Hello,

We sell home appliances and want to add a robot vacuum and mop that finds its way by lidar. It is for families with hard floors, rugs and pets, who want it to clean daily and think about it once a week. We plan 100,000 a year.

It should turn on the spot between chair legs 400 mm apart and pass under furniture with 105 mm clear. People carry it upstairs, so 4 kg empty is the limit. In one pass it should vacuum a strip at least 150 mm wide and mop one at least 270 mm wide, at 0.25 m/s or more. It needs at least 300 ml of water and 300 ml of room for dust. We want 6,000 Pa of suction at the fan, and four hours in quiet mode from a new battery at a mean of 18 W. Keep to 14.4 V, which our service testers use.

It must cross 8 mm door sills, stay off stairs, notice what it bumps into, and stop its drives when lifted. Emptying, filling, washing the mop and clearing hair must need no tools.

It backs into our existing station, which gives 20 V at up to 1 A. The station's contacts expect two plates at the rear, each 20 mm wide and 5 mm high, 38 mm apart between centres and 73 mm above the floor. It sucks the dust out through an opening 22 mm wide and 13 mm high, centred 44 mm to the right of the middle and 35.5 mm above the floor.

The factory cost should stay under 110 euros without the station. We are plastics moulders: our largest press closes with 500 tonnes, and assembly is by hand with screwdrivers and small fixtures.

Could you send us a design?

Kind regards,
Product management

# The design

**What the home asks of it**

I plan on 3.3 kg empty and 3.65 kg with a full tank, or 36 N. Three cases set the design: a full tank behind the wheels, an 8 mm sill, and a knock at 0.3 m/s, which is ½ × 3.65 × 0.3² = 0.16 J.

**A circle, with the weight forward**

A square body reaches into corners, but within a 400 mm turning circle it can be only 283 mm wide, with 800 cm² of plan. A circle of 350 mm leaves 25 mm a side and gives 960 cm². A side brush reaches the corners instead: its bristles sweep 48 mm beyond the body.

The wheels stand almost on the middle line, the caster and battery ahead, the bin behind. The 350 g of water lies about 100 mm behind the axle and takes 2.8 N off the caster. The battery can't move forward, as its well nearly touches the caster's. So a 200 g steel bar goes over the caster, and puts 1.9 N back. It is dead mass, but 4 kg allows it, and sawn bar is cheap. What load this leaves on the caster is still to be worked out.

**Wheels that stay on the floor**

Each 70 mm wheel hangs on a trailing arm that drops 25 mm. The motor lies on the arm's pivot, so it hardly adds to the mass that must swing. A spring presses the tyre down with about 10 N.

Brushless hub motors would save the gears, but the cost limit favours a brushed 370 motor with moulded gears. Two stages would need about 7.2:1 each: a last wheel of some 87 teeth at module 0.8, 70 mm across, as large as the tyre. Three stages give 52:1 with a last wheel of 42 mm. At stall the wheel gets 22 mN m × 52 × 0.73 = 0.83 N m. A tyre with 18 N on it slips at about 0.5 N m (friction 0.8), so it slips before the motor stalls. At a working 0.2 N m it turns at 81 rpm, or 0.30 m/s.

The arms are glass-filled nylon, which holds gear centres and bearing seats better than ABS. Gears are acetal and nylon in turn, so that unlike plastics mesh. The axle runs in a 688 ball bearing and a plain bore.

**A brush that rides its own way**

A brush fixed to the chassis has one height: right for tile, too low for a rug. Mine sits in a deck hinged behind it, which rests on the roller's soft fins. The roller can sink 3.8 mm and rise 5.5 mm. The tyres leave 217 mm between them; gears and bearings at the ends leave a mouth of 167 mm. An RS-385 motor through 8.4:1 turns the roller at about 930 rpm.

**Air, from mouth to vent**

A silicone bellows joins the moving deck to the bin. A fan inside the bin would shorten the air path, but its casing alone takes about 60 cm³ and would get washed. So the bought blower lies flat behind the right wheel, outside the bin. Its 52 mm impeller at 36,000 rpm has a tip speed of 98 m/s; 6,000 Pa is about half of ρu², which suits such a fan.

**One drawer for dust and water, the mop beneath**

Two containers need two sets of walls, guides and catches. One drawer with a partition costs less and comes out with one hand. The tank is 85 cm² by 42 mm. Tub and top are smoked polycarbonate, welded round the rim and along the partition.

A wick would go on wetting the floor when the robot stands still. A small pump with a check valve drips water through six holes onto the cloth only when told to. The mop carrier slides on from behind and spans the body behind the wheels, with a cloth 312 mm wide.

**Feeling its way**

The lidar looks out over the roof between three posts, which hide 9 degrees each. A line-laser module watches ahead, a wall sensor to the right.

The bumper moves 4 mm. Its springs take only about 0.01 J, so it is a feeler that trips a switch, not a buffer; hence tough PC-ABS, 2.5 mm thick. The other 0.15 J ends on two 4 mm posts under the chassis, whose strength must be calculated. Cliff sensors sit at 19 and 64.5 degrees either side. The front pair looks 26 mm ahead of the trailing caster's contact. Braking at 4 m/s² takes 11 mm, which leaves 50 ms to react.

**Large mouldings that shrink differently**

At this volume most plastic parts are injection moulded, with walls of mostly 1.6 to 2.5 mm and 0.6 degrees of draft. The shell covers about 890 cm²; at 0.45 t/cm² it needs some 400 tonnes, so it can be one piece.

Two large mouldings may differ in length by 0.35%: 0.57 mm at the outermost shell screws. Round holes everywhere would fight. Three screw towers have oblong collars that point to the centre and locate the shell; the other five are flat seats with slots. The bumper's strip is placed by its two front screws, and slotted at the other six.

**Power and leads**

Eight 18650 cells, four in series, give 14.4 V × 5.2 Ah = 75 Wh. Lidar, blower, pump, sensors, motors and bearings are bought. Leads run from sockets along the main board's edges, with slack at the arms and deck. The shell's leads have long loops, so that it can be plugged in while held above the board.

**Putting it together and keeping it going**

Gear arms, deck and side gearbox are built first. Caster, deck and arms go into the chassis; the wheel housings close over the half bores. Then come the side gearbox, fan, pump and weight, the board, lidar, shell and panel, bumper, battery and bottom cover. Besides screwdrivers and small fixtures it takes an ultrasonic welder, for the bin among others: do you have one? With the mop and the side brush off, eight screws free that cover, and the battery comes out downward.

Without tools the owner draws out bin and mop, unlatches the brush guard to lift out the roller, and pulls the side brush and the caster's wheel from below.

**Check against the brief**

- Turning between legs 400 mm apart: met, 352 mm swept by the bumper's nose about the axle. Only the side brush reaches further: its TPU arms to 189 mm from the axle's middle, and its bristles to 224 mm, which bend at a leg.
- Height: met, 95 of 105 mm.
- Mass: 3.3 kg estimated; to be weighed.
- Widths: met, 167 mm vacuumed and 312 mm mopped (150 and 270 asked).
- Water and dust: met, about 350 ml and 400 ml gross (300 each asked).
- Care once a week: missed with rugs, and not shown on hard floors alone. The tank gives 350 / 7 = 50 ml a day, and rugs need the mop taken off, as it can't lift. Will that do, or must the carrier lift?
- Speed: 0.30 m/s by calculation; carpet to be tested.
- Suction: the blower's rating just equals the 6,000 Pa asked; to be measured at the fan. The vent is a weak spot: its 38 small slots open only 128 mm², against 525 mm² in the throat. At 5 l/s the air leaves at 39 m/s, a loss of at least 0.9 kPa. The shell needs larger slots before release; the duct's mouth behind them, 37 × 25 mm, has room. Airflow and noise are to be tested.
- Voltage: met, 14.4 V.
- Four hours: 75 / 18 = 4.2 h, only 4% over; the mean of 18 W and the pack's usable energy are to be tested.
- Sills: to be tested. A wheel needs 18 N × 22 mm = 0.40 N m, which the motor has. By friction alone, taken square on, it would also need a grip of 0.83, and the tyre has 0.8. Dust would spoil a stickier compound, so the tread's two rows of blocks line up instead, with gaps 0.4 × π × 70 / 24 = 3.7 mm wide and 2 mm deep. The wheel meets the sill's square edge at 40 degrees, so the edge drops 3.7 × sin 40° × cos 40° = 1.8 mm into a gap. Then a block stands on top of the sill and presses straight down, which takes no grip. A rounded edge gives less hold, and the blocks may hum on tiles. At the caster, the fork's rounded underside meets the sill first, and the small roller then has 5.5 mm left to climb.
- Stairs: to be tested. No sensor looks down at the rear, so it may reverse only over floor it has just crossed.
- Bumps: met over the front half; nothing feels a knock at the rear. The turret has no switch and relies on the line laser and ribbed posts. The control also takes it as a knock when the wheels turn but the lidar sees no progress; how soon is to be tested.
- Lifting: met; a switch trips in the last 3.5 mm of wheel drop.
- No tools: missed at the drive wheels, as hair that gets inside a hub takes a screwdriver. I see no cheap cure: may your service clear it? With a screw, hair under the side brush would take a screwdriver too, so the brush snaps over a knob on its shaft. The knob is 3.6 mm wide and the hole 3 mm, so the TPU stretches by 0.6 / 3 = 20% when the owner pulls; whether the brush stays on over rugs is to be tested. The rest is done by hand. The price is a caster axle held by lips 1 mm long, which a hard snag may pull out; their hold is to be worked out.
- Station: the port has the right size and place, but lies about 12 mm deep in a recess of 30 × 22 mm, so its seal is to be tested. The plates lie where it expects them. Their ends narrow into tabs, which take up 2.4 mm, so at 20 mm long they would have their full height of 5 mm over only 17.6 mm. They are 20 + 2.4 = 22.4 mm long instead, with the full height over 20 mm; docking is to be tested. Charging takes 0.85 A × 16.8 V = 14.3 W of the station's 20 W; losses and electronics are still to be added.
- Cost: not costed, so open against 110 euros until it is worked out, before release. Brushed motors, moulded gears, one drawer and the sawn weight serve it.

**Open points**

- The model's release waits for the larger vent slots, the sums still open above, and your answers on the wheel hubs, the welder and the rugs. If your service can't clear the hubs, a hub that comes off by hand has to be worked out; so has a carrier that lifts, if you need one. The model below has neither.
- How soon the control takes a lack of progress as a knock changes no part and can follow, but before the first sale.

design.py (build123d, millimetres) builds the pieces and their assembly, and ends with product, the parts list, where each made piece names the folder of its shop programs. Its other words: bodies: what moves as one, the first standing still; joins: how the copies of a body hold; joints: a tree, each at 0 in the pose drawn; stops: copies that meet at the end of a range; couples: gears, screws, belts and cables; followers: pushed along until they touch; rolls: how it runs on the floor; springs: their two ends; cables: drawn only; order: each copy with the way it comes from, and how far; show: about six seconds of the product at work; along: threaded on before the wire is fixed; bends: pressed aside as the other moves; limbs: a latch, tab or flap that bends as part of its piece; yearly: how many are made in a year; spec: the ratings, loads, sizes and flows of such a product; drives: what moves each axis. Part 1 of 4:

FILE: design.py
"""Robot vacuum and mop with lidar. x points forward, y to the robot's left, z up."""
import functools
from math import acos, atan2, cos, degrees, dist, hypot, pi, radians, sin, sqrt, tan

from build123d import *


def polar(radius, angle, about=(0, 0)):
    return about[0] + radius * cos(radians(angle)), about[1] + radius * sin(radians(angle))


def bearing_to(a, b):
    return degrees(atan2(b[1] - a[1], b[0] - a[0]))


def paired(*points):
    """Each point and its twin on the other side of the robot."""
    return [(x, side * y) for x, y in points for side in (1, -1)]


LEFT, RIGHT = 1, -1
SIDES = (LEFT, RIGHT)

# Mouldings and screws
WALL, THIN, THICK, DRAFT = 2, 1.6, 2.5, 0.6  # thick: top panel, bumper and bottom cover
PLAY = 0.2  # running play of moulded faces
MISMATCH = 0.0035  # share by which two large mouldings may differ in length; slots take it up
BOSS, PILOT, CLEAR = 6.4, 2.3, 3.2  # for 2.9 tapping screws
SMALL_BOSS, SMALL_PILOT, SMALL_CLEAR = 4.8, 1.75, 2.5  # for 2.2 tapping screws
SUNK_D, SUNK_DEPTH = 4.2, 0.85  # their countersinks
SWITCH_BOSS, SWITCH_PILOT, SWITCH_PEG = 3.6, 1.3, 1.9  # each microswitch has a 1.7 tapping screw and a peg
PIN, PIN_FIT = 2, 1.98  # steel gear pins, and the holes into which their knurls bite
PIN_FLOOR, PIN_L = 0.6, 13  # the gear pins stand in blind holes
SNAP_GRIP = 0.1  # a slot into which a steel axle snaps is this much narrower than the axle
WHEEL_WIRE, BUMPER_WIRE, LATCH_WIRE = 0.8, 0.45, 0.4  # spring wire

# Body
BODY_R, SKIN_DRAFT, HEIGHT = 173, 1, 95
RIM_Z, TOP_Z, EDGE = 21.3, 79, 3  # white wall from rim to top, and its bevel
ROOF_Z = TOP_Z - THICK - WALL  # underside of the shell
EYE_NOTCH_Z = 67  # opening for the obstacle module
PANEL_R, INNER_R, INNER_Z = 162.5, 162.9, 27  # top panel; wall behind the bumper and its lower edge
SHELL_END, BUMPER_END = -5, 3
BEZEL_TEETH, BEZEL_H, BEZEL_DEPTH = 720, 1, 0.6  # serration round the top panel
BELLY_Z, BELLY_R, COVER_R, COVER_Z = 9, 143, 164, 19
FLOOR_Z, FLOOR_TOP = 21.5, 23.5  # chassis floor
FLOOR_FRONT_R, FLOOR_REAR_R, KERB_R = 162, 170.3, 160
TOWERS = paired((134, 76), (55, 70), (-32, 154)) + [(-110, 121.5), (-54, -75)]  # shell screws
TOWER_Z, TOWER_D, TOWER_CLEAR = 60, 10.2, 3.4
LOCATING_TOWERS = [TOWERS[k] for k in (0, 5, 6)]  # their oblong collars centre and clock the shell
COLLAR_W, COLLAR_H, COLLAR_LEAD = BOSS + 0.3, 1.5, 0.4
COVER_SCREWS = paired((119.5, 69.5)) + [(71, -69.5), (59, 50.5), (-32, -70), (-42, 63)]
RIM_SCREWS = paired((-14.5, 156))
RIB, RIB_PITCH = 1.2, 20  # under the chassis
COVER_SEAT, RIM_SEAT = 13.5, 17.5  # where their heads bear
CLIP_W, CLIP_Z = 8, 68.5  # top panel's clips
CLIPS = [Pos(155, 0)] + [Pos(x, side * y) * Rot(Z=side * 90) for x, y in ((89, 127), (-82, 131)) for side in SIDES]  # each barb points along its own x
VENT_ANGLE, VENT_Z, VENT_PITCH, VENT_STEP = 115, 48.8, 4.8, 3.05
VENT_SLOT, GROOVE_H, GROOVE_DEPTH, GROOVE_R = (1.4, 2.4), 3, 0.7, 193
KEY_X, KEY_L, KEY_W, KEY_STROKE, KEY_FLOAT = 112, 37, 19, 0.25, 0.3
KEY_SWITCHES, KEY_SCREWS, KEY_BOARD_Z = [(KEY_X - 9, 0), (KEY_X + 9, 0)], paired((KEY_X, 17)), 66.4
CONTACT_ANGLE, CONTACT_R, CONTACT_Z, CONTACT_L, CONTACT_H, CONTACT_T = 6.3, 171.8, 72.9, 22.4, 5, 0.4  # on the rear band
CONTACT_PLATE, CONTACT_TAB_W, CONTACT_GRIP, CONTACT_FOLD = 20, 3, 3.6, 3.4  # its wide part; its tabs, the wall that they pass, and their fold
DOCK_EYE_X, DOCK_EYE_Y, DOCK_EYE_Z = -165.8, 4.5, 73.2

# Bumper
BUMPER_STROKE, LIP_R, BAND_Z, BAND_PROUD = 4, 166.8, 27.5, 2
BUMPER_TOP, STRIP_Z, STRIP_R, STRIP_STEP_R, STRIP_BOSS_Z = 78.2, 19.2, 163, 167.2, 28.8
STRIP_SCREWS = paired(*[polar(169.5, a) for a in (15, 30.5, 57.5, 84)])
GUIDE_POSTS, GUIDE_D, BUMPER_SWAY = paired(polar(155, 38), (8, 155)), 4, 2.2
OVAL_ANGLE, OVAL_Z, OVAL_W, OVAL_H = -75, 48, 17.5, 34
WINDOW_W, WINDOW_H, WINDOW_Z, WINDOW_FRAME, WINDOW_SUNK = 80, 33, 51.5, 3, 0.6
BUMPER_SPRING_X, BUMPER_SPRING_Y, BUMPER_SPRING_Z, BUMPER_SPRING_D, BUMPER_SPRING_L = 138, 62, 36, 6.5, 18
BUMP_SWITCH_X, BUMP_SWITCH_Y, BUMP_SWITCH_Z, FINGER_X = 121, 91, 33, 130.7

# Sensors
CLIFF_R, CLIFF_ANGLES, CLIFF_L, CLIFF_W, CLIFF_PEG_R = 157.5, (19, -19, 64.5, -64.5), 21.5, 8.5, 156
CARPET, CARPET_D, CARPET_FACE = (128.5, 32.5), 13.5, 10
EYE_X, EYE_Z, EYE_SCREWS = 148, 40, paired((148, 36))  # obstacle module
WALL_SENSOR_R, WALL_SCREW = 153, polar(153.5, -80)
PRONGS, CLIFF_PRONGS, SUNK_CATCH_Z = 5, 6, FLOOR_TOP - 1.1  # width over the prongs that snap into the floor; under the bin they catch in a recess
HALLS = [(-56, -28), (-75, 40)]  # under the bin's magnet and over the mop's
SPEAKER, SPEAKER_D = (96, 100), 28

# Gears: module, pinion, wheel
FIRST, SECOND, THIRD = (0.5, 12, 44), (0.6, 14, 46), (0.8, 12, 52)
SIDE_THIRD, ROLLER_FIRST, ROLLER_SECOND = (0.8, 12, 30), (0.7, 15, 52), (0.6, 14, 34)
SHIFT, BACKLASH = 0.3, 0.1
WHEEL_FACE, PINION_FACE, LAST_FACE = 4, 5.5, 5
MOTOR_PINION_FACE, MOTOR_PINION_BORE = WHEEL_FACE + 0.2, 3.6  # the shaft's end stops on the bore's floor


def span(stage):
    return stage[0] * (stage[1] + stage[2]) / 2


def ratio(*stages):
    return functools.reduce(lambda total, stage: total * stage[2] / stage[1], stages, 1)


def housed(stage):
    """Outer radius of the case round the wheel of a stage."""
    return stage[0] * (stage[2] / 2 + 1 - SHIFT) + 0.6 + THIN


# Drive wheels. The arm's sizes run from its pivot: x forward, y up, z outboard.
TYRE_R, TYRE_W, TRACK, WHEEL_X = 35, 18, 235, -1
TREADS, TREAD_DEPTH, HUB_R = 24, 2, 26
PIVOT_X, PIVOT_Z, ARM_Y, ARM_DROP = 51, 30, 127.5, 28
ARM_DEPTH, GEAR_Z, SLEEVE_R, JOURNAL_R, TRUNNION_D = 12.9, 2.4, 14.6, 13.9, 6
AXLE = (WHEEL_X - PIVOT_X, TYRE_R - PIVOT_Z)
ARM_SECOND = polar(span(THIRD), bearing_to(AXLE, (0, 0)), AXLE)
REACH = hypot(*ARM_SECOND)
ARM_FIRST = polar(span(FIRST), bearing_to((0, 0), AXLE) - degrees(acos((span(FIRST) ** 2 + REACH**2 - span(SECOND) ** 2) / (2 * span(FIRST) * REACH))))
MOTOR_PITCH, TAPPED, MOTOR_TURN = 8.5, 4.2, bearing_to((0, 0), ARM_FIRST) - 90
ARM_MOTOR_SCREWS = [polar(MOTOR_PITCH, MOTOR_TURN), polar(-MOTOR_PITCH, MOTOR_TURN)]
ARM_SCREWS = [polar(24.4, 135, AXLE), (-26, 22), (-14.5, -9.5)]
HORN, HORN_T, HORN_W, HORN_ROOT, PEG_D = (9, 37.5), 2.5, 6, (7.5, 12, 5), 3  # its root: place and radius
HEXAGON, AXLE_BEARING = 6.5, (8, 16, 5)  # bearing 688
HOOD_X, HOOD_Y, HOOD_Z, DOME_Z = (-42, 68), (104, 145), 62, 73.5
HOOD_SCREWS, HOOD_DOWELS, DOWEL_D = [(-46, 134), (10, 149), (72, 116)], [(-44.5, 127), (70.5, 109)], 2.4
WHEEL_SPRING_Y, WHEEL_SPRING_D, WHEEL_SPRING_L = 135, 7, 85
DROP_SWITCH, DROP_SWITCH_Z, SWITCH_PINS = (32.5, 124), 64.6, (-3.25, 3.25)  # the horn trips it in the last 3.5 of the wheel's 25 of drop

# Caster
CASTER_X, CASTER_WELL, CASTER_TRAIL, CASTER_D, CASTER_W, CASTER_AXLE = 131, 44, 8, 25, 21, 3
FORK_TOP, SOCKET_Z, SOCKET_TOP, CASTER_AXLE_L = 35, 36, 46, 28
AXLE_LIP_Y = 12  # the lips that hold the axle end here
STEM_D, STEM_FOOT, STEM_COLLAR, STEM_GROOVE = 4, 7, 7, SOCKET_TOP + PLAY

# Counterweight. It keeps the caster loaded when tank and bin are full
WEIGHT_X, WEIGHT_SIZE, WEIGHT_Z = 116.5, (20, 86, 15), SOCKET_Z + WALL
WEIGHT_SCREWS, WEIGHT_HOLE = paired((WEIGHT_X, 26)), 3.3

# Brush deck
ROLLER_X, ROLLER_Z, ROLLER_R, ROLLER_HALF = 14, 20, 20, 83
FINS, FIN_T, FIN_TWIST, PIPS, TUBE_D, TUBE_WALL = 6, 1.4, 32, 12, 22, 1.5
CHAMBER_R, CHAMBER_END, DECK_HALF = 20.5, 89, 102.8
DECK_PIVOT, DECK_STOP, DECK_PIN = (-26, PIVOT_Z), (ROLLER_X, 22.5), 4
DECK_DROP, DECK_FLOAT = 5.5, 7.8  # the deck's weight lies on the roller, which can sink 3.8 below the floor and rise 5.5
STOP_FLOOR = polar(dist(DECK_PIVOT, DECK_STOP), bearing_to(DECK_PIVOT, DECK_STOP) - DECK_DROP, DECK_PIVOT)[1] - DECK_PIN / 2
GUARD_Z, FLANGE_Z, MOUTH_X, MOUTH_HALF = 5, 11, (-0.5, 28.5), 83.5
GUARD_CORNERS = [(-24, 88), (-20, 88), (-20, DECK_HALF), (26, DECK_HALF), (41, 78)]
WELL_CORNERS = [(-31, HOOD_Y[0]), (31.5, HOOD_Y[0]), (45, 81)]
LATCH_X, LATCH_Y, LATCH_STROKE, SKID_Y, TAB_Y, TAB_W = -14.2, 45, 3, 28.5, 40, 11
TAB_X, TAB_GRIP = 37.8, 1.1  # the deck's edge, and how far the guard's hooks reach over it
LATCH_Z, LATCH_PEG, SLIDER_Z = 6.95, (0.5, 2.9), (4.3, 5.85)
THROAT_HALF, THROAT_Z = 22, (28, 40)  # air way from deck to bin
ROLLER_LEAN, SQUARE, CAP, FELT_D = 120, 5.5, 13, 8.4  # line of the gears; drive square; end cap
ROLLER_MIDDLE = polar(span(ROLLER_SECOND), ROLLER_LEAN, (ROLLER_X, ROLLER_Z))
ROLLER_MOTOR = polar(span(ROLLER_FIRST), ROLLER_LEAN, ROLLER_MIDDLE)
ROLLER_MOTOR_PITCH, ROLLER_PINION_Z = 8, 7.7
ROLLER_MOTOR_SCREWS = [polar(way * ROLLER_MOTOR_PITCH, ROLLER_LEAN - 90, ROLLER_MOTOR) for way in (1, -1)]
CASE_EARS, CASE_DEPTH = [(30.5, 39.5), (-12, 16.5)], 12.2
CASE_SCREWS = [polar(22, 186, ROLLER_MIDDLE), polar(22, 66, ROLLER_MIDDLE), polar(14, ROLLER_LEAN, ROLLER_MOTOR)]
SPRING_D, SPRING_L = 4, 12  # latch springs

# Side brush
BRUSH, BRUSH_HUB, BRUSH_Z, BRUSH_ARM_R, BRUSH_R, BRUSH_ARMS = (94, -113), 29, 11, 41, 76, (60, 180, 300)
DISH_R, DISH_Z = 57, 14.5
SIDE_SECOND = polar(span(SIDE_THIRD), 80, BRUSH)
SIDE_FIRST = polar(span(SECOND), 152, SIDE_SECOND)
SIDE_MOTOR, SIDE_MOTOR_TURN = polar(span(FIRST), 20, SIDE_FIRST), 110
SIDE_SCREWS = [(80, -127), (115, -106), (65.5, -80)]
SIDE_GEAR_Z, SIDE_LID_Z, SIDE_BUSH, BRUSH_SQUARE = 25.9, 41.2, (6, 10, 6), 4.2
BRUSH_NECK, BRUSH_KNOB = 2.8, 3.6  # the brush's hub snaps over a knob on the shaft's end

# Lidar and turret
LIDAR_X, TURRET_R, CAP_Z, HEAD_R, LENS_Z = 27, 35.5, 86.5, 30, 83
POST_ANGLES, POST_W = (0, 118, 242), 5.5
LIDAR_SCREWS, LIDAR_Z, GUARD_PLATE_Z = paired((49, 36), (-31.5, 33)), 58, 70
LIDAR_MOTOR, BELT_Z, BELT_R, PULLEY_R = (-12, -40), 65, 22, 4.4

# Battery and main board
BATTERY, BATTERY_SIZE, BATTERY_Z = (84, 6), (38, 134, 37), 13
BATTERY_ROOF, BATTERY_HOLE, LEAD_HOLE = 51.5, (88, 70.3), (-40, 40.5)
CONNECTOR_SCREWS, CONNECTOR_Z = [polar(way * 11.5, 0, BATTERY_HOLE) for way in (1, -1)], 56.5
BOARD_X, BOARD_HALF, BOARD_Z, BOARD_T, BOARD_CORNER = (66, 144), 63, 57, 1.6, 12
BOARD_SCREWS = paired((72, 40), (116, 48))
SOCKETS = {  # upright sockets along the board's four edges
    "left wheel": (90.5, 58), "pump": (115, 58), "left drop": (121, 58), "left side cliff": (127.5, 58), "speaker": (120, 40.5),
    "right wheel": (91, -58), "side brush": (103, -58), "wall": (112, -58), "right drop": (121, -58), "right side cliff": (127.5, -58),
    "charge": (71, -30), "lidar": (71, -21), "right dock": (71, 10), "left dock": (71, 17), "bin": (71, 24), "mop": (71, 31),
    "right bump": (138, -46), "right cliff": (138, -37), "eye": (138, -12), "key": (138, 12), "carpet": (138, 24), "left cliff": (138, 37), "left bump": (138, 46),
}
# JST VH sockets lie on their side, 10.5 high when mated, as upright ones would not clear the roof: their pins, and the way they face
SIDE_SOCKETS, SIDE_PLUG_Z = {"battery": ((105, 49), 90), "roller": ((80, 56), 180), "fan": ((80, -54), 180)}, BOARD_Z + BOARD_T + 6
KEY_SOCKET = (KEY_X + 12, 12)

# Fan and water
FAN, FAN_Z, FAN_INLET, DUCT_X, DUCT_Y, DUCT_TOP = (-85, -104), 43.7, 28, (-106, -64), -65.9, 42
FAN_SCREWS = [polar(38.5, 12, FAN), polar(37, 155, FAN), polar(34.5, 258, FAN)]
FAN_H, SPOUT_X, SPOUT_END = 18, (17, 34), -38  # the blower's spout, from its axis
EXHAUST_ANGLES, EXHAUST_R, EXHAUST_Z, EXHAUST_RIM = (-120, -107.4), 168.3, (37, 62), 3.5  # the exhaust duct's mouth, behind the vent
MUFFLER_PLANE, MUFFLER_HALF = (sum(EXHAUST_ANGLES) / 2 - 0.2, EXHAUST_R - 4), 18.6
DUCT_SCREWS, FOOT_Z = [(-59.5, -104), (-110.5, -104)], FLOOR_TOP + 0.7  # duct and pump stand on bosses
OUTLET_X, OUTLET_Z, GASKET_T = (-104, -66), (27.5, 40), 3
PUMP, PUMP_D, PUMP_SCREWS = (-84, 130), 21, [(-72, 141), (-97.5, 131)]
COUPLING, VALVE_Z, NOZZLE, NOZZLE_Z = (-43, 70), 31, (-53, 0), 16.3
TUBE_SLOT, TUBE_LANE, FAN_LANE = (NOZZLE[0], 122), -44.5, 98

# Bin
BIN_HALF, BIN_Z, SEAM_Z, BIN_TOP = 112.5, 23.6, 51.5, 69.7
BIN_FRONT, TANK_FRONT, TANK_Y, BIN_STEP = -36, -47, 27, (-124, -64)
LID_X, LID_Y, LEDGE_Z, LEDGE_W = (-121, -39), (-61.5, 22), 67, 3.3
LEG_Y, LEG_T, LEG_Z, BARB = (-5, 5), 1.4, 57, 0.5  # the lid's snap legs
LID_WELL, LID_RIB = (12, 26, 8), 2.4  # a finger and a thumb pinch the rib between two wells
FILTER_X, FILTER_Y, FILTER_TOP = (-114, -48), (-56.6, -46.6, -42.6), LEDGE_Z - THIN - PLAY  # filter, then foam
FILTER_SEAT, INLET_GASKET_T, SEAL_W = LID_Y[0] + LEDGE_W, 2, 2  # the foam seals are narrow and squeezed by 30%, to go home by hand
FILL, FILL_D, PORT_Y, PORT_Z, PORT_X = (-90, 72), 18, (-55, -33), (29, 42), -155
INLET_FLAP_X, PORT_FLAP_X, FLAP_SWING = BIN_FRONT - WALL - 1.15, PORT_X - 1, 60
CATCH_HALF, CATCH_Z, CATCH_STROKE, CATCH_X, CATCH_FOOT = 20, (60, 64), 2.5, (-168.6, -166.6), 47
CATCH_WALL_X, CATCH_FLOOR, CATCH_SPRING_X = -160, CATCH_FOOT - CATCH_STROKE, -163.3  # the catch's pocket
GRIP_HALF, GRIP_X, GRIP_LIP_Z = 27, -153, 38.5  # two fingers hook behind this lip while the thumb presses the catch
TONGUE_W, TONGUE_H, DIRECTOR_H = 0.95, 1, 0.3  # ultrasonic weld between tub and top

# Mop
CLOTH_T, CLOTH_PILE = 3, 0.6  # the cloth as the carrier presses it to the floor, and what it gives
CARRIER_TOP, CARRIER_FRONT, CARRIER_HALF, CLOTH_FRONT = 19.8, -42, 135, -49
NOTCH_X, NOTCH_HALF, MOP_ROLLER_X, MOP_ROLLER_D, MOP_ROLLER_Z = -152, 34, -160, 9, 5
HOOK_X, HOOK_Y, HOOK_Z = (-100, -66), 88, BELLY_Z + THICK + PLAY
BUTTON_X, BUTTON_Z, BUTTON_STROKE, BUTTON_SPRING = (-93, -70), (5.2, 18.2), 2.3, (-84, 137)  # pressed, the button stays in its window
BUTTON_TAIL, BUTTON_ROOM = 116, 3.5  # the end of its guide; how far it goes in before its keeper is fitted
SILL_R = 169.3  # the sill under each button ends here in a blunt edge
KEEPER_Y, KEEPER_W, KEEPER_Z = 131.5, 5.4, BUTTON_Z[0] + WALL + PLAY
PADS, PAD_SIZE = paired((-85, 50), (-70, 134), (-130, 60)), (20, 20)  # hook and loop
HEM_SIZE, DRIP_X = (8, 260), -60.5  # a strip of it holds the cloth's leading edge, ahead of the drip holes
HEM = (CLOTH_FRONT - HEM_SIZE[0] / 2, 0)


# Sketches and features


def outline(*corners):
    """A closed sketch through corners (x, y), or (x, y, radius) where it is rounded."""
    face = Face(Wire.make_polygon([corner[:2] for corner in corners]))
    for x, y, radius in (corner for corner in corners if len(corner) > 2 and corner[2]):
        face = face.fillet_2d(radius, [face.vertices().sort_by_distance((x, y, 0))[0]])
    return Sketch([face if face.normal_at().Z > 0 else -face])


def rect(x0, x1, y0, y1, radius=0):
    return outline((x0, y0, radius), (x1, y0, radius), (x1, y1, radius), (x0, y1, radius))


def square(width, height, centre=(0, 0), radius=0):
    return rect(centre[0] - width / 2, centre[0] + width / 2, centre[1] - height / 2, centre[1] + height / 2, radius)


def squares(width, height, *centres):
    return Sketch([square(width, height, centre).face() for centre in centres])


def discs(diameter, *centres):
    return Sketch([Face(Wire.make_circle(diameter / 2, Plane((*centre, 0)))) for centre in centres or [(0, 0)]])


def rings(outer, inner, *centres):
    return discs(outer, *centres) - discs(inner, *centres)


def hull(*circles):
    """The belt line round circles (x, y, radius), which are listed anticlockwise."""
    pairs = list(zip(circles, circles[1:] + circles[:1]))
    normals = [bearing_to(a, b) - degrees(acos((a[2] - b[2]) / dist(a[:2], b[:2]))) for a, b in pairs]
    edges = []
    for k, (a, b) in enumerate(pairs):
        before, after = normals[k - 1], normals[k]
        edges.append(Edge.make_three_point_arc(*[polar(a[2], before + part * ((after - before) % 360), a) for part in (0, 0.5, 1)]))
        edges.append(Edge.make_line(polar(a[2], after, a), polar(b[2], after, b)))
    return Sketch([Face(Wire(edges))])


def slot(width, a, b):
    return hull((*a, width / 2), (*b, width / 2))


def radial_slots(width, *centres):
    """Slots that point at the robot's centre, the longer the further out they lie."""
    return Sketch([slot(width, *[(x * (1 + way * MISMATCH), y * (1 + way * MISMATCH)) for way in (-1, 1)]).face() for x, y in centres])


def rim_slots(width, *centres):
    """Slots along the rim, the longer the further round from the nose they lie."""
    return Sketch([slot(width, *[polar(hypot(*at), bearing_to((0, 0), at) * (1 + way * MISMATCH)) for way in (-1, 1)]).face() for at in centres])


def symmetric(corners, grow=0):
    """An outline from the corners of its left half, grown all round."""
    sketch = outline(*corners, *[(x, -y) for x, y in reversed(corners)])
    return grown(sketch, grow) if grow else sketch


def grown(sketch, by):
    face = Face(sketch.face().outer_wire().offset_2d(by, Kind.INTERSECTION))
    return Sketch([face if face.normal_at().Z > 0 else -face])


def twins(sketch):
    return Sketch([*sketch.faces(), *sketch.mirror(Plane.XZ).faces()])


def around(sketch, angles):
    return Sketch([face.rotate(Axis.Z, angle) for angle in angles for face in sketch.faces()])


def sector(inner, outer, start, end):
    arcs = [Edge.make_three_point_arc(*[polar(r, a) for a in (start, (start + end) / 2, end)]) for r in (outer, inner)]
    face = Face(Wire([*arcs, *[Edge.make_line(polar(inner, a), polar(outer, a)) for a in (start, end)]]))
    return Sketch([face if face.normal_at().Z > 0 else -face])


ALONG_X = Plane.YZ  # sketch in y and z, extrude along x
ALONG_Y = Plane.XZ  # sketch in x and z, extrude toward the robot's right


def radial(angle):
    """Sketch across and up, extrude outward at that angle."""
    return Plane((0, 0, 0), x_dir=(*polar(1, angle + 90), 0), z_dir=(*polar(1, angle), 0))


def prism(sketch, start, end, draft=DRAFT, on=Plane.XY):
    """The sketch extruded from start to end, narrowing by the draft on the way."""
    solids, way = [], Vector(0, 0, end - start)
    for face in sketch.faces():
        solid = Solid.extrude(face.translate((0, 0, start)), way)
        if draft:
            solid = solid.draft([side for side in solid.faces() if abs(side.normal_at().Z) < 0.5], Plane((0, 0, start), z_dir=way), draft)
        solids.append(on * solid)
    return Part(solids)


def pad(sketch, start, end, draft=DRAFT, on=Plane.XY):
    add(prism(sketch, start, end, draft, on).solids())


def pocket(sketch, start, end, draft=DRAFT, on=Plane.XY):
    add(prism(sketch, start, end, draft, on).solids(), mode=Mode.SUBTRACT)


def holes(diameter, centres, start, end, on=Plane.XY):
    """Cored holes; the deep ones taper about their middle."""
    draft = DRAFT if abs(end - start) > 3 else 0
    pocket(discs(diameter + abs(end - start) * tan(radians(draft)), *centres), start, end, draft, on)


def bore(diameter, centres, start, end, on=Plane.XY):
    """A seat without draft."""
    pocket(discs(diameter, *centres), start, end, 0, on)


def press_seat(diameter, centres, mouth, floor, grip=2.8):
    """A press seat: a tapered lead-in, and a short length without draft."""
    taper = abs(floor - mouth) - grip
    bore(diameter, centres, mouth, floor)
    pocket(discs(diameter + 2 * taper * tan(radians(1.5)), *centres), mouth, floor + (grip if mouth > floor else -grip), 1.52)


def turned(*profile, at=(0, 0)):
    """A solid of revolution about z from its profile (r, z)."""
    return Solid.revolve(Plane.XZ * outline(*profile).face(), 360, Axis.Z).translate((*at, 0))


def lead_in(diameter, centres, mouth, floor, length=0.6):
    """A taper in the mouth of a hole."""
    depth = mouth + (length if floor > mouth else -length)
    cut(*[turned((0, mouth), ((diameter + length) / 2, mouth), (diameter / 2 - 0.01, depth), (0, depth), at=centre) for centre in centres])


def pointed(diameter, centres, end, root, length=0.6):
    """A taper on the end of a shaft or dowel."""
    depth, r = end + (length if root > end else -length), diameter / 2 + 0.01
    cut(*[turned((r - length / 2, end), (r, end), (r, depth), at=centre) for centre in centres])


def countersinks(centres, face, back):
    """Holes for countersunk 2.2 screws."""
    sunk = face + (SUNK_DEPTH if back > face else -SUNK_DEPTH)
    cut(*[turned((0, face), (SUNK_D / 2, face), (SMALL_CLEAR / 2, sunk), (SMALL_CLEAR / 2, back), (0, back), at=centre) for centre in centres])


def cut(*shapes):
    add([solid for shape in shapes for solid in shape.solids()], mode=Mode.SUBTRACT)


def other_hand(part):
    with BuildPart() as mirrored:
        add(part.mirror(Plane.XZ))
    return mirrored.part


def teeth(module, count, shift):
    """An involute gear of 20 degrees, with one tooth on +x."""
    pitch = module * count / 2
    base, tip, root = pitch * cos(radians(20)), pitch + module * (1 + shift), pitch - module * (1.25 - shift)
    involute = lambda r: tan(acos(base / r)) - acos(base / r)
    half = lambda r: degrees((module * (pi / 2 + 2 * shift * tan(radians(20))) - BACKLASH / 2) / (2 * pitch) + involute(pitch) - involute(max(r, base)))
    foot = max(root, base)
    flank, edges = (foot, (foot + tip) / 2, tip), []
    for k in range(count):
        middle = 360 * k / count
        for way in (-1, 1):
            edges.append(Edge.make_three_point_arc(*[polar(r, middle + way * half(r)) for r in flank]))
            if root < base:
                edges.append(Edge.make_line(polar(root, middle + way * half(root)), polar(base, middle + way * half(root))))
        edges.append(Edge.make_line(polar(tip, middle - half(tip)), polar(tip, middle + half(tip))))
        edges.append(Edge.make_line(polar(root, middle + half(root)), polar(root, middle + 360 / count - half(root))))
    face = Face(Wire(edges))
    return Sketch([face if face.normal_at().Z > 0 else -face])


def pinion_teeth(stage):
    return teeth(stage[0], stage[1], SHIFT)


def wheel_teeth(stage):
    return teeth(stage[0], stage[2], -SHIFT)


def meshed(stage, wheel_at, turn, pinion_at):
    """The turn of a pinion that meshes with a wheel which stands at that turn."""
    way = bearing_to(wheel_at, pinion_at)
    return way + 180 - (180 - stage[2] * (way - turn)) / stage[1]


def hexagon(flats):
    return outline(*[polar(flats / sqrt(3), 60 * k) for k in range(6)])


# Chassis and covers


def skin_r(z):
    return BODY_R - (z - RIM_Z) * tan(radians(SKIN_DRAFT))


def skin(inset=0, bottom=RIM_Z):
    """The round body inside its wall, with the bevel at the top."""
    return turned(
        (0, bottom), (skin_r(bottom) - inset, bottom), (skin_r(TOP_Z - EDGE) - inset, TOP_Z - EDGE - inset / 2, 3),
        (skin_r(TOP_Z) - EDGE - inset / 2, TOP_Z - inset, 1), (0, TOP_Z - inset),
    )


def wheel_well(inset=0):
    corners = [(HOOD_X[0], HOOD_Y[0]), (HOOD_X[1], HOOD_Y[0]), (HOOD_X[1], 136), (59, HOOD_Y[1]), (HOOD_X[0], HOOD_Y[1])]
    return twins(grown(outline(*corners), -inset) if inset else outline(*corners))


def battery_well(wall=0):
    return square(BATTERY_SIZE[0] + 1.8 + 2 * wall, BATTERY_SIZE[1] + 1.8 + 2 * wall, BATTERY, 2 + wall)


def posts():
    """Tall hollow screw posts: their places, top and pilot hole."""
    return [
        (LIDAR_SCREWS, LIDAR_Z, PILOT), (BOARD_SCREWS[2:], BOARD_Z, SMALL_PILOT), (EYE_SCREWS, EYE_Z, PILOT), (FAN_SCREWS, FAN_Z, PILOT),
        (SIDE_SCREWS, SIDE_LID_Z - WALL, PILOT), (WEIGHT_SCREWS, WEIGHT_Z, PILOT),
    ]


def throat(wall):
    return rect(-THROAT_HALF - wall, THROAT_HALF + wall, THROAT_Z[0] - wall, THROAT_Z[1] + wall, 2 + wall)


def stop_slots():
    return twins(rect(DECK_STOP[0] - 3.4, DECK_STOP[0] + 3.2, HOOD_Y[0] - 1, HOOD_Y[0] + WALL + 1))


def motor_wells():
    return twins(outline((39.4, HOOD_Y[0] - 0.1), (39.4, 95), (42, 91), (63, 91), (63, HOOD_Y[0] - 0.1)))


def floor_ribs():
    """A grid under the bin's bay, and ribs that brace the battery's well."""
    along = lambda x0, x1, ys: [rect(x0, x1, y - RIB / 2, y + RIB / 2) for y in ys]
    rear, front = (BATTERY[0] + way * (BATTERY_SIZE[0] / 2 + WALL) for way in (-1, 1))
    first, *ribs = along(-124, -62, range(-70, 71, RIB_PITCH))
    ribs += along(WELL_CORNERS[-1][0] + 1, rear, range(-50, 31, RIB_PITCH)) + along(front, 128, (-56, -30, 56))
    return first + ribs + [square(RIB, 146, (x, 0)) for x in range(-120, -80, RIB_PITCH)]


def make_chassis():
    bulkhead, front, caster = WELL_CORNERS[0][0], WELL_CORNERS[-1][0], (CASTER_X, 0)
    spring_x, spring_y, spring_r = BUMPER_SPRING_X, BUMPER_SPRING_Y, BUMPER_SPRING_D / 2 + PLAY
    with BuildPart() as chassis:
        pad(discs(2 * FLOOR_FRONT_R) + (discs(2 * FLOOR_REAR_R) & rect(-200, SHELL_END - WALL - 0.4, -200, 200)), FLOOR_Z, FLOOR_TOP)
        pad(sector(FLOOR_REAR_R - WALL, FLOOR_REAR_R, 92.6, 267.4), FLOOR_Z, COVER_Z)
        pad(sector(KERB_R - WALL, KERB_R, -92, -59) + sector(KERB_R - WALL, KERB_R, -38, 92), FLOOR_Z, INNER_Z + 2)
        # wells for wheels, brush deck, battery and caster
        pad(wheel_well() + symmetric(WELL_CORNERS, WALL), FLOOR_Z, PIVOT_Z)
        pad(symmetric(WELL_CORNERS, WALL), FLOOR_Z, FLANGE_Z + 1)
        pad(battery_well(WALL) + discs(CASTER_WELL + 2 * WALL, caster), FLOOR_Z, 17)
        pad(floor_ribs(), FLOOR_Z, BATTERY_Z)
        pad(battery_well(WALL), FLOOR_Z, BATTERY_ROOF + WALL)
        pad(discs(CASTER_WELL + 2 * WALL, caster), FLOOR_Z, SOCKET_Z + WALL)
        pad(discs(2 * STEM_D, caster), SOCKET_Z, SOCKET_TOP)
        pad(rect(bulkhead - WALL, bulkhead, 1 - HOOD_Y[0], HOOD_Y[0] - 1), FLOOR_Z, 49)
        pad(rect(front, front + WALL, -70, 70), FLOOR_Z, 42)
        pocket(wheel_well(WALL) + symmetric(WELL_CORNERS), FLOOR_Z, 60, -DRAFT)
        pocket(symmetric(WELL_CORNERS) + battery_well() + discs(CASTER_WELL, caster), FLOOR_Z, 0, -DRAFT)
        pocket(battery_well(), FLOOR_Z, BATTERY_ROOF)
        pocket(discs(CASTER_WELL, caster), FLOOR_Z, SOCKET_Z)
        holes(STEM_D + PLAY, [caster], SOCKET_Z, SOCKET_TOP)
        pocket(motor_wells(), FLOOR_Z, FLOOR_TOP + 1, -DRAFT)
        cut(*saddles(LEFT), *saddles(RIGHT))
        pocket(stop_slots(), PIVOT_Z, STOP_FLOOR)
        # bay for the bin
        y = BIN_HALF - 0.1  # this wall holds the bin against the duct's gasket
        pad(outline((-122, y + 1), (-116, y), (-60, y), (-60, y + WALL), (-122, y + WALL)), FLOOR_Z, 46)
        y = BIN_STEP[1] - 0.3
        pad(rect(-58, bulkhead - 1, y - WALL, y), FLOOR_Z, 46)
        funnel = [(BIN_STEP[0] + 1, y - 4.7), (DUCT_X[0] - 6, y), (DUCT_X[0] - 3, y)]  # steers the bin past the edge of the duct's gasket
        pad(outline(*funnel, *[(at_x, at_y - WALL) for at_x, at_y in reversed(funnel)]), FLOOR_Z, 46)
        pad(rect(BIN_FRONT + 0.1, bulkhead - 1, -51, -49) + rect(TANK_FRONT + 0.1, bulkhead - 1, 47, 49), FLOOR_TOP, FLOOR_TOP + 4)
        # screw posts and bosses
        pad(radial_slots(TOWER_D, *LOCATING_TOWERS), FLOOR_Z, TOWER_Z + COLLAR_H)
        pad(radial_slots(TOWER_D, *[at for at in TOWERS if at not in LOCATING_TOWERS]), FLOOR_Z, TOWER_Z)
        for places, top, _ in posts():
            pad(discs(7.6, *places), FLOOR_Z, top)
        pad(discs(SMALL_BOSS + 0.6, *BOARD_SCREWS[:2]), BATTERY_ROOF + 1, BOARD_Z)
        pad(discs(BOSS + 3, *paired(*HOOD_SCREWS)) + discs(BOSS + 0.6, *paired(*HOOD_DOWELS)), FLOOR_Z, PIVOT_Z)
        pad(discs(BOSS + 0.6, *COVER_SCREWS), FLOOR_Z, COVER_SEAT + WALL)
        pad(discs(BOSS, *COVER_SCREWS), FLOOR_Z, FLOOR_TOP + 1.2)
        pad(discs(BOSS, *RIM_SCREWS), FLOOR_Z, RIM_SEAT + WALL)
        pad(discs(BOSS, *RIM_SCREWS), FLOOR_Z, 28)
        pad(discs(SMALL_BOSS, *DUCT_SCREWS, *PUMP_SCREWS), FLOOR_Z, COVER_Z + 0.2)
        pad(discs(SMALL_BOSS, *DUCT_SCREWS, *PUMP_SCREWS), FLOOR_TOP, FOOT_Z, 0)
        pad(discs(SMALL_BOSS, *CONNECTOR_SCREWS), BATTERY_ROOF + 1, CONNECTOR_Z)
        pad(discs(SMALL_BOSS, WALL_SCREW), FLOOR_Z, 18)
        pad(discs(GUIDE_D, *GUIDE_POSTS), FLOOR_Z, STRIP_Z + 0.1)  # the bumper's strip slides on these
        pocket(discs(11, *COVER_SCREWS), FLANGE_Z, COVER_SEAT + WALL)  # clears the cover's screw cups
        pocket(radial_slots(7, *TOWERS), FLOOR_Z, TOWER_Z - WALL)
        pocket(radial_slots(COLLAR_W, *LOCATING_TOWERS), TOWER_Z + COLLAR_H, TOWER_Z, 0)
        pocket(radial_slots(COLLAR_W + 2 * COLLAR_LEAD, *LOCATING_TOWERS), TOWER_Z + COLLAR_H, TOWER_Z + COLLAR_H - COLLAR_LEAD, 45)
        pocket(radial_slots(TOWER_CLEAR, *TOWERS), TOWER_Z - WALL, TOWER_Z, 0)
        for places, top, pilot in posts():
            pocket(discs(4, *places), FLOOR_Z, top - 9)
            pocket(discs(4, *places), FLOOR_Z, FLANGE_Z, -DRAFT)
            holes(pilot, places, top, top - 9)
        holes(SMALL_PILOT, BOARD_SCREWS[:2], BOARD_Z, BATTERY_ROOF)
        holes(PILOT, paired(*HOOD_SCREWS) + RIM_SCREWS, RIM_SEAT + WALL, PIVOT_Z)
        holes(DOWEL_D + 0.1, paired(*HOOD_DOWELS), PIVOT_Z, FLOOR_TOP)
        holes(PILOT, COVER_SCREWS, COVER_SEAT + WALL, FLOOR_TOP)
        holes(SMALL_PILOT, [WALL_SCREW, *DUCT_SCREWS, *PUMP_SCREWS], 18, FOOT_Z)
        holes(SMALL_PILOT, CONNECTOR_SCREWS, CONNECTOR_Z, BATTERY_ROOF)
        # seats for the bumper's springs and switches
        cradle = rect(spring_x - WALL, spring_x + 9, spring_y - spring_r - THIN, spring_y + spring_r + THIN)
        pad(twins(cradle - rect(spring_x, spring_x + 10, spring_y - spring_r, spring_y + spring_r)), FLOOR_TOP, BUMPER_SPRING_Z + 5)
        pad(twins(rect(spring_x - 1, spring_x + 9, spring_y - 0.8, spring_y + 0.8)), FLOOR_TOP, BUMPER_SPRING_Z - spring_r + 0.1)
        pad(twins(square(3, 12, (BUMP_SWITCH_X + 0.3, BUMP_SWITCH_Y)) + square(4, THIN, (BUMP_SWITCH_X + 3, BUMP_SWITCH_Y))), FLOOR_TOP, BUMP_SWITCH_Z)
        switch_screws, switch_pegs = (paired((BUMP_SWITCH_X, BUMP_SWITCH_Y + y)) for y in SWITCH_PINS)
        pad(discs(SWITCH_BOSS + 0.4, *switch_screws), FLOOR_TOP, BUMP_SWITCH_Z)
        pad(discs(SWITCH_PEG, *switch_pegs), BUMP_SWITCH_Z, BUMP_SWITCH_Z + 2.8, 0)
        holes(SWITCH_PILOT, switch_screws, BUMP_SWITCH_Z, BUMP_SWITCH_Z - 5.5)
        # seats for sensors, speaker and water fittings
        pad(discs(CARPET_D + 3.4, CARPET), FLOOR_Z, FLOOR_TOP + 2)
        holes(CARPET_D + 0.1, [CARPET], FLOOR_TOP + 2, FLOOR_Z)
        pad(rings(SPEAKER_D + 3.2, SPEAKER_D - 3, SPEAKER), FLOOR_TOP, FLOOR_TOP + 4)
        bore(SPEAKER_D + 0.1, [SPEAKER], FLOOR_TOP + 4, FLOOR_TOP + 2)
        holes(3, [polar(7, a, SPEAKER) for a in range(0, 360, 60)], FLOOR_Z, FLOOR_TOP)
        pad(rect(COUPLING[0] + 2.55, bulkhead - 1, COUPLING[1] - 0.8, COUPLING[1] + 0.8), FLOOR_TOP, VALVE_Z + 2)  # backs the coupling
        bore(3.1, [polar(WALL_SENSOR_R + 0.5, OVAL_ANGLE)], FLOOR_Z, FLOOR_TOP)
        pocket(squares(3.1, PRONGS + 0.1, COUPLING, NOZZLE, *HALLS), FLOOR_Z, FLOOR_TOP, 0)
        pocket(squares(4.6, PRONGS + 1.6, NOZZLE, *HALLS), FLOOR_TOP, SUNK_CATCH_Z, 0)
        pocket(around(square(3.1, CLIFF_PRONGS + 0.1, (CLIFF_PEG_R, 0)), CLIFF_ANGLES), FLOOR_Z, FLOOR_TOP, 0)
        holes(SIDE_BUSH[1] + 3.6, [BRUSH], FLOOR_Z, FLOOR_TOP)
        # ways for air, water and leads
        pocket(throat(WALL + 1.2), bulkhead - WALL - 0.5, bulkhead + 0.5, 0, ALONG_X)
        pocket(square(6, 26, TUBE_SLOT, 2) + square(8, 12, LEAD_HOLE, 2), FLOOR_Z, FLOOR_TOP, 0)
        pocket(square(16, 6, BATTERY_HOLE, 2), BATTERY_ROOF, BATTERY_ROOF + WALL, 0)
    return chassis.part


def make_counterweight():
    with BuildPart() as weight:
        pad(square(*WEIGHT_SIZE[:2], (WEIGHT_X, 0)), 0, WEIGHT_SIZE[2], 0)
        bore(WEIGHT_HOLE, WEIGHT_SCREWS, 0, WEIGHT_SIZE[2])
    return weight.part


def dish(lift=0):
    """The hollow in the belly in which the side brush's arms turn."""
    return turned(
        (0, 0), (DISH_R + 8 + lift / 4, 0), (DISH_R + 8 + lift / 4, BELLY_Z - 2 + lift), (33 + lift / 4, DISH_Z + lift, 40), (0, DISH_Z + lift),
        at=BRUSH,
    )


def belly(inset=0):
    rise = (COVER_Z - 1 - BELLY_Z) / (COVER_R - BELLY_R)
    rim = [(COVER_R, COVER_Z - 1), (COVER_R, COVER_Z)] if not inset else [(BELLY_R - inset / 4 + (COVER_Z - BELLY_Z - inset) / rise, COVER_Z)]
    return turned((0, BELLY_Z + inset), (BELLY_R - inset / 4, BELLY_Z + inset, 6), *rim, (0, COVER_Z)) - dish(inset)


def cover_openings():
    """Every opening in the bottom cover but the screw holes."""
    wheels = twins(outline((-41, 107.5, 1), (38.5, 107.5, 1), (38.5, 124), (47, 124, 2), (47, 143, 3), (-24, 143, 2), (-24, 129.5), (-41, 129.5, 1)))
    guard = symmetric([(-26.5, 89), (-22.5, 89), (-22.5, DECK_HALF + 1), (29.3, DECK_HALF + 1), (42.6, 80.5)])
    hooks = twins(outline(
        (HOOK_X[1] + 0.1, HOOK_Y - 0.3), (HOOK_X[1] + 0.1, HOOK_Y + 2.3), (HOOK_X[0] - 2, HOOK_Y + 2.3), (HOOK_X[0] - 2, HOOK_Y + 7),
        (-124, HOOK_Y + 13), (-137, HOOK_Y - 6.8), (-112, HOOK_Y - 0.3),
    ))  # their mouths flare by 6 a side, for a mop that is pushed on blind
    cliffs = around(square(CLIFF_W + 0.4, CLIFF_L + 0.4, (CLIFF_R, 0)), CLIFF_ANGLES)
    rounds = discs(CASTER_WELL, (CASTER_X, 0)) + discs(CARPET_D + 0.5, CARPET) + discs(BRUSH_HUB + 1.6, BRUSH) + discs(5, NOZZLE)
    return wheels + guard + hooks + cliffs + rounds


def mop_lugs():
    front, rear = BUTTON_X[1] - 5.2, BUTTON_X[1] - 10.2
    return twins(outline((rear, 140.9), (rear + 3.5, 139.4), (front, 139.4), (front, 142.2), (rear, 142.2)))


def make_bottom_cover():
    with BuildPart() as cover:
        add(belly())
        cut(belly(THICK))
        for places, seat in ((COVER_SCREWS, COVER_SEAT), (RIM_SCREWS, RIM_SEAT)):  # screw cups
            add((prism(discs(10.2, *places), BELLY_Z, seat + WALL) & (belly(0.5) + prism(discs(2 * COVER_R - 4), COVER_Z - 0.5, FLOOR_Z, 0))).solids())
            pocket(discs(7.2, *places), BELLY_Z - 1, seat)
            holes(CLEAR, places, seat, seat + WALL)
        pad(mop_lugs(), COVER_Z - 1.5, BELLY_Z + 0.5)  # the mop's buttons catch here
        pad(discs(BRUSH_HUB + 4.6, BRUSH), COVER_Z, DISH_Z)  # collar round the side brush's hub
        pocket(cover_openings(), BELLY_Z - 1, COVER_Z + 1, -DRAFT)
        ramp = outline((HOOK_X[0] - 3, BELLY_Z + 0.7), (HOOK_X[0] + 4, BELLY_Z + THICK + 0.3), (HOOK_X[0] - 3, BELLY_Z + THICK + 0.3))
        for side in SIDES:  # lifts the mop's hook onto the cover
            pocket(ramp, side * (HOOK_Y + 1), side * (HOOK_Y + 6.6), 0, ALONG_Y)
    return cover.part


def rear_plan(inset=0):
    plan = discs(2 * (BODY_R - inset)) & rect(-200, SHELL_END - inset, -200, 200)
    return Sketch([plan.face().fillet_2d(3 - inset, [v for v in plan.vertices() if v.X > -20])])


def bin_opening():
    half = BIN_HALF + 0.5
    return prism(outline((-half - 0.9, RIM_Z - 1), (half + 0.9, RIM_Z - 1), (half, BIN_TOP + 0.3, 2.6), (-half, BIN_TOP + 0.3, 2.6)), -120, -180, 0, ALONG_X)


def sensor_notches():
    """Openings in the wall behind the bumper."""
    return [
        prism(sector(159, 166, -12, 12), INNER_Z - 1, EYE_NOTCH_Z),
        prism(sector(159, 166, 19, 39), INNER_Z - 1, 44),
        prism(sector(159, 166, -57, -19), INNER_Z - 1, 45),
        prism(sector(159, 166, OVAL_ANGLE - 2.4, OVAL_ANGLE + 2.4), INNER_Z - 1, 66),
        prism(sector(159, 166, OVAL_ANGLE, OVAL_ANGLE + 6), INNER_Z - 1, 57),
    ]


def vent_slots(side):
    rows = [(row, 8 - row % 2) for row in range(-2, 3)]
    middle = polar(skin_r(VENT_Z), VENT_ANGLE)[0]
    slots = [square(*VENT_SLOT, (middle + (k - (count - 1) / 2) * VENT_STEP, VENT_Z + row * VENT_PITCH)) for row, count in rows for k in range(count)]
    return prism(Sketch([slit.face() for slit in slots]), -side * 145, -side * 165, 0, ALONG_Y) - skin(WALL + 1)

def vent_grooves(side):
    """Shallow grooves that run out at both ends."""
    for row in range(-3, 4):
        z = VENT_Z + row * VENT_PITCH
        offset = skin_r(z) - GROOVE_DEPTH - GROOVE_R
        band = sector(GROOVE_R, GROOVE_R + 4, side * VENT_ANGLE - 17, side * VENT_ANGLE + 17).translate((*polar(offset, side * VENT_ANGLE), 0))
        yield prism(band, z - GROOVE_H / 2, z + GROOVE_H / 2, 0)


def contact_seats():
    """Flats and tapered slots for the contacts, and the dock receivers' holes, in the rear band."""
    middle, depth = CONTACT_L / 2 - 0.3, CONTACT_GRIP + 0.3
    funnel = [(middle - 0.95, -0.5), (middle + 0.95, -0.5), (middle + 0.4, depth), (middle - 0.4, depth)]
    tabs = prism(square(2 * CONTACT_L, CONTACT_TAB_W + 0.3), -0.5, depth)
    seat = [prism(outline(*[(way * x, z) for x, z in funnel]), -CONTACT_H, CONTACT_H, 0, ALONG_Y) & tabs for way in (1, -1)]
    seat += [prism(square(CONTACT_L + 4, CONTACT_H + 2), 0, -2, 0)]
    eyes = discs(3.1, *[(side * DOCK_EYE_Y, DOCK_EYE_Z) for side in SIDES])
    return [on_contact(side) * solid for side in SIDES for solid in seat] + [prism(eyes, -175, DOCK_EYE_X, 0, ALONG_X)]


def key_outline(grow=0):
    return slot(KEY_W + 2 * grow, (KEY_X - (KEY_L - KEY_W) / 2, 0), (KEY_X + (KEY_L - KEY_W) / 2, 0))


def at_clips(sketch):
    return Sketch([place * sketch.face() for place in CLIPS])


def make_upper_shell():
    with BuildPart() as shell:
        add(prism(rear_plan(), RIM_Z, TOP_Z, SKIN_DRAFT) & skin(-0.01))
        pad(discs(2 * INNER_R), INNER_Z, ROOF_Z + WALL)
        pocket(rear_plan(WALL), RIM_Z, ROOF_Z, SKIN_DRAFT)
        pocket(discs(2 * (INNER_R - WALL)), INNER_Z, ROOF_Z)
        pocket(discs(2 * FLOOR_FRONT_R + 0.8), RIM_Z, INNER_Z)
        pocket(sector(PANEL_R + 2.3, PANEL_R + 6.3, 93.5, 266.5), ROOF_Z, ROOF_Z + WALL, 0)
        pocket(discs(2 * PANEL_R + 0.6), TOP_Z, ROOF_Z + WALL, 0)  # recess for the top panel
        # between bumper and rear wall: a raised field, and a slit under the top panel
        pad(twins(sector(INNER_R - 1, INNER_R + 1.2, 86, 90.7)), INNER_Z, 66)
        pocket(twins(sector(INNER_R - 4, INNER_R + 1, 88, 91.5)), ROOF_Z, ROOF_Z + WALL, 0)
        pad(discs(BOSS, *TOWERS), TOWER_Z, ROOF_Z + WALL, -DRAFT)
        pad(discs(SMALL_BOSS, *KEY_SCREWS), ROOF_Z, KEY_BOARD_Z + BOARD_T)
        pad(twins(rect(-156, -44, 44, 45.4)), ROOF_Z, BIN_TOP + 0.3)  # rails over the bin
        combs = [twins(square(6, 1.4, (x, y))) for x in (-60, -92) for y in (35.5, 40)]
        pad(combs[0] + combs[1:], ROOF_Z, BIN_TOP + 1.3)  # the leads to the rear band are glued between these, clear of the bin
        backing = around(rect(-BODY_R, CONTACT_GRIP - CONTACT_R, -CONTACT_L / 2 - 2, CONTACT_L / 2 + 2), (CONTACT_ANGLE, -CONTACT_ANGLE))
        add((prism(backing, ROOF_Z + WALL, BIN_TOP + 0.3) & skin(0.6)).solids())  # behind the contacts
        pad(at_clips(rect(0.1, THIN, -CLIP_W / 2 - 1, CLIP_W / 2 + 1)), ROOF_Z, CLIP_Z)  # the panel's clips catch under these
        pocket(
            at_clips(rect(-2.2, 0.1, -CLIP_W / 2 - PLAY, CLIP_W / 2 + PLAY)) + discs(2 * TURRET_R + 1.2, (LIDAR_X, 0)) + key_outline(1.7), ROOF_Z,
            ROOF_Z + WALL, 0,
        )
        holes(PILOT, TOWERS, TOWER_Z, ROOF_Z - 1)
        holes(SMALL_PILOT, KEY_SCREWS, KEY_BOARD_Z + BOARD_T, ROOF_Z)
        cut(bin_opening(), *sensor_notches(), *contact_seats())
        for side in SIDES:
            cut(*vent_grooves(side))
            cut(vent_slots(side))
    return shell.part


def make_top_panel():
    under = TOP_Z - THICK
    clip = outline(
        (0, under + 0.5), (-1.3, under + 0.5), (-1.1, CLIP_Z - 2.5), (-0.2, CLIP_Z - 2.5), (0.7, CLIP_Z - 0.6), (0.7, CLIP_Z - 0.05),
        (-0.1, CLIP_Z - 0.05),
    )
    with BuildPart() as panel:
        pad(discs(2 * PANEL_R), under, TOP_Z - BEZEL_H, 0)
        pad(outline(*[polar(PANEL_R - 0.1 - BEZEL_DEPTH * (k % 2), 180 * k / BEZEL_TEETH) for k in range(2 * BEZEL_TEETH)]), TOP_Z - BEZEL_H, TOP_Z, 0)
        pocket(discs(2 * TURRET_R + 0.8, (LIDAR_X, 0)) + key_outline(), under, TOP_Z, 0)
        finger = prism(clip, -CLIP_W / 2, CLIP_W / 2, 0, ALONG_Y) & prism(rect(-5, 5, -CLIP_W / 2 + 0.1, CLIP_W / 2 - 0.1), under + 0.5, CLIP_Z - 3)
        add([place * finger for place in CLIPS])  # clips
    return panel.part


def make_key():
    under = TOP_Z - THICK - KEY_FLOAT  # it rests on its switches, clear of the panel
    with BuildPart() as key:
        pad(key_outline(-0.4), under, TOP_Z)
        chamfer(key.edges().group_by(Axis.Z)[-1], 0.5)
        pad(key_outline(1.4), under - 1.2, under, 0)
        pocket(key_outline(-2), under - 1.2, TOP_Z - THIN)
        pad(discs(2.4, *KEY_SWITCHES), TOP_Z - THIN, KEY_BOARD_Z + BOARD_T + 5)  # stems on the switches
    return key.part


def turret_windows():
    gap = degrees(POST_W / 2 / TURRET_R)
    for start, end in zip(POST_ANGLES, POST_ANGLES[1:] + (360,)):
        window = prism(sector(TURRET_R - 5, TURRET_R + 0.7, start + gap, end - gap), GUARD_PLATE_Z - 1, CAP_Z).solid()
        yield window.fillet(1.2, window.edges().group_by(Axis.Z)[-1].filter_by(GeomType.LINE)).translate((LIDAR_X, 0, 0))


def make_turret_guard():
    lugs = [(*LIDAR_SCREWS[k], 4.9) for k in range(4)]
    with BuildPart() as guard:
        pad(discs(2 * TURRET_R + 0.3, (LIDAR_X, 0)), GUARD_PLATE_Z, HEIGHT)
        fillet(guard.edges().group_by(Axis.Z)[-1], 1.5)
        pad(
            hull((LIDAR_X, 0, TURRET_R + 3), lugs[0], lugs[2], lugs[3], lugs[1]) + discs(2 * TURRET_R + 6.4, (LIDAR_X, 0)), GUARD_PLATE_Z,
            GUARD_PLATE_Z + WALL, 0,
        )
        pad(discs(9.4, *LIDAR_SCREWS), GUARD_PLATE_Z, LIDAR_Z + WALL)
        pocket(discs(2 * (TURRET_R - WALL), (LIDAR_X, 0)), GUARD_PLATE_Z, HEIGHT - WALL)
        ribs = around(twins(rect(HEAD_R + 2.1, TURRET_R - 1, 0.8, 0.8 + RIB)), POST_ANGLES).translate((LIDAR_X, 0, 0))
        pad(ribs, HEIGHT - WALL, GUARD_PLATE_Z)  # the posts' ribs take a knock on the cap
        pocket(discs(6.3, *LIDAR_SCREWS), GUARD_PLATE_Z + WALL, LIDAR_Z + 2 * WALL)
        holes(CLEAR, LIDAR_SCREWS, LIDAR_Z + WALL, LIDAR_Z + 2 * WALL)
        cut(*turret_windows())
    return guard.part


# Bumper


def oval_opening():
    oval = slot(OVAL_W + 3.6, (0, OVAL_Z - (OVAL_H - OVAL_W) / 2), (0, OVAL_Z + (OVAL_H - OVAL_W) / 2))
    return prism(oval, skin_r(OVAL_Z) + 0.6, skin_r(OVAL_Z) - 1.2, 45, radial(OVAL_ANGLE)) + prism(
        grown(oval, -1.8), skin_r(OVAL_Z) - 1.2, skin_r(OVAL_Z) - 3.7, 20, radial(OVAL_ANGLE),
    )


def window_outline(grow=0):
    return square(WINDOW_W + 2 * grow, WINDOW_H + 2 * grow, (0, WINDOW_Z), 3 + grow)


def bumper_room(inset=THICK):
    return turned(
        (0, RIM_Z - 1), (skin_r(RIM_Z - 1) - inset, RIM_Z - 1), (skin_r(TOP_Z - 4) - inset, TOP_Z - 4), (LIP_R, BUMPER_TOP - 1.3),
        (LIP_R - 0.1, TOP_Z + 1), (0, TOP_Z + 1),
    )


def make_bumper():
    front = prism(rect(BUMPER_END, 200, -200, 200), RIM_Z, BUMPER_TOP, 0)
    seat = BUMPER_SPRING_X + BUMPER_SPRING_L
    with BuildPart() as bumper:
        add(skin())
        pad(discs(2 * BODY_R + 1, (BAND_PROUD - 0.5, 0)) & rect(10, 200, -200, 200), RIM_Z, BAND_Z, SKIN_DRAFT)  # rubbing band
        cut(bumper_room())
        add(front, mode=Mode.INTERSECT)
        pad(discs(SMALL_BOSS, *STRIP_SCREWS), STRIP_BOSS_Z, RIM_Z)
        holes(SMALL_PILOT, STRIP_SCREWS, RIM_Z, STRIP_BOSS_Z)
        seats = [(side * BUMPER_SPRING_Y, BUMPER_SPRING_Z) for side in SIDES]
        crosses = [square(2, 8, at) + square(8, 2, at) for at in seats]
        fingers = [square(2.4, 6, (side * BUMP_SWITCH_Y + 4.4 * side, BUMP_SWITCH_Z + 2.9)) for side in SIDES]
        inner = [prism(cross, seat, seat + 8, -DRAFT, ALONG_X) for cross in crosses] + [
            prism(finger, FINGER_X, FINGER_X + 16, -DRAFT, ALONG_X) for finger in fingers
        ]
        add([rib & skin(1) for rib in inner])  # spring seats and switch fingers
        pad(Sketch([(square(1.6, 5.2, at) + square(5.2, 1.6, at)).face() for at in seats]), seat, seat - 4, on=ALONG_X)
        cut(oval_opening())
        cut(prism(window_outline(WINDOW_FRAME), 175, 160, 0, ALONG_X) - skin(WINDOW_SUNK))
        pocket(window_outline(), 175, 164, on=ALONG_X)
    return bumper.part


def make_front_window():
    with BuildPart() as window:
        add(prism(window_outline(-PLAY), 160, 175, on=ALONG_X) & skin(WINDOW_SUNK))
        add(prism(window_outline(2), 175, 160, on=ALONG_X) & bumper_room())  # flange, welded behind the bumper
        cut(bumper_room(THICK + 1.3))
    return window.part


def make_bumper_strip():
    centre = (BAND_PROUD - 0.5, 0)
    arc = discs(2 * BODY_R - 1.6, centre) - discs(2 * STRIP_R)
    tongues = [square(16, 14, (x + 2, y), 2) for x, y in GUIDE_POSTS]
    roots = twins(square(16, 10, (GUIDE_POSTS[2][0] + 2, 162))) + around(square(8, 8, (STRIP_R - 1, 0)), (38, -38))
    with BuildPart() as strip:
        pad((arc + tongues + roots) & rect(BUMPER_END, 200, -200, 200), STRIP_Z, RIM_Z, 0)
        pointed(2 * BODY_R - 1.6, [centre], STRIP_Z, RIM_Z, 1.2)  # bevel
        pocket(rings(2 * STRIP_STEP_R, 2 * STRIP_R - 2), STRIP_Z, STRIP_Z + 0.5, 0)
        pocket(twins(outline((BUMPER_END, STRIP_R), (BUMPER_END + 4, STRIP_R), (BUMPER_END, BODY_R - 1.5))), STRIP_Z, RIM_Z, 0)  # slanted ends
        pocket(around(rect(150, LIP_R, -CLIFF_L / 2 - 4.5, CLIFF_L / 2 + 4.5, 2), CLIFF_ANGLES), STRIP_Z, RIM_Z, 0)
        pad(discs(BOSS, *STRIP_SCREWS[:2]), STRIP_Z, RIM_Z, 0)  # ears, where the screws stand beside the cliff sensors' notches
        # The front slots guide and stop. The rear ones let a knock from the side swing the bumper onto that side's switch.
        (front_x, front_y), (rear_x, rear_y), width = GUIDE_POSTS[0], GUIDE_POSTS[2], GUIDE_D + 0.5
        pocket(twins(slot(width, (front_x + PLAY, front_y), (front_x + BUMPER_STROKE - PLAY, front_y))), STRIP_Z, RIM_Z, 0)
        pocket(twins(square(width + BUMPER_STROKE + BUMPER_SWAY, width + 2 * BUMPER_SWAY, (rear_x + BUMPER_STROKE / 2, rear_y), 2)), STRIP_Z, RIM_Z, 0)
        # The two front screws place the strip; the others sit in countersunk slots
        countersinks(STRIP_SCREWS[:2], STRIP_Z, RIM_Z)
        pocket(rim_slots(SUNK_D, *STRIP_SCREWS[2:]), STRIP_Z, STRIP_Z + SUNK_DEPTH, 45)
        pocket(rim_slots(SMALL_CLEAR, *STRIP_SCREWS[2:]), STRIP_Z + SUNK_DEPTH, RIM_Z, 0)
    return strip.part


def contact_strip(*tab):
    """Its back lies on z = 0. tab: the outline of the tab on +x, from its outer side round to its inner one."""
    half, t = CONTACT_L / 2, CONTACT_T
    end = [(half, -t, 2 * t), *tab, (half - t, 0, t)]
    with BuildPart() as contact:
        pad(outline(*end, *[(-x, *rest) for x, *rest in reversed(end)]), -CONTACT_TAB_W / 2, CONTACT_TAB_W / 2, 0, ALONG_Y)
        pad(square(CONTACT_PLATE, CONTACT_H), -t, 0, 0)
    return contact.part
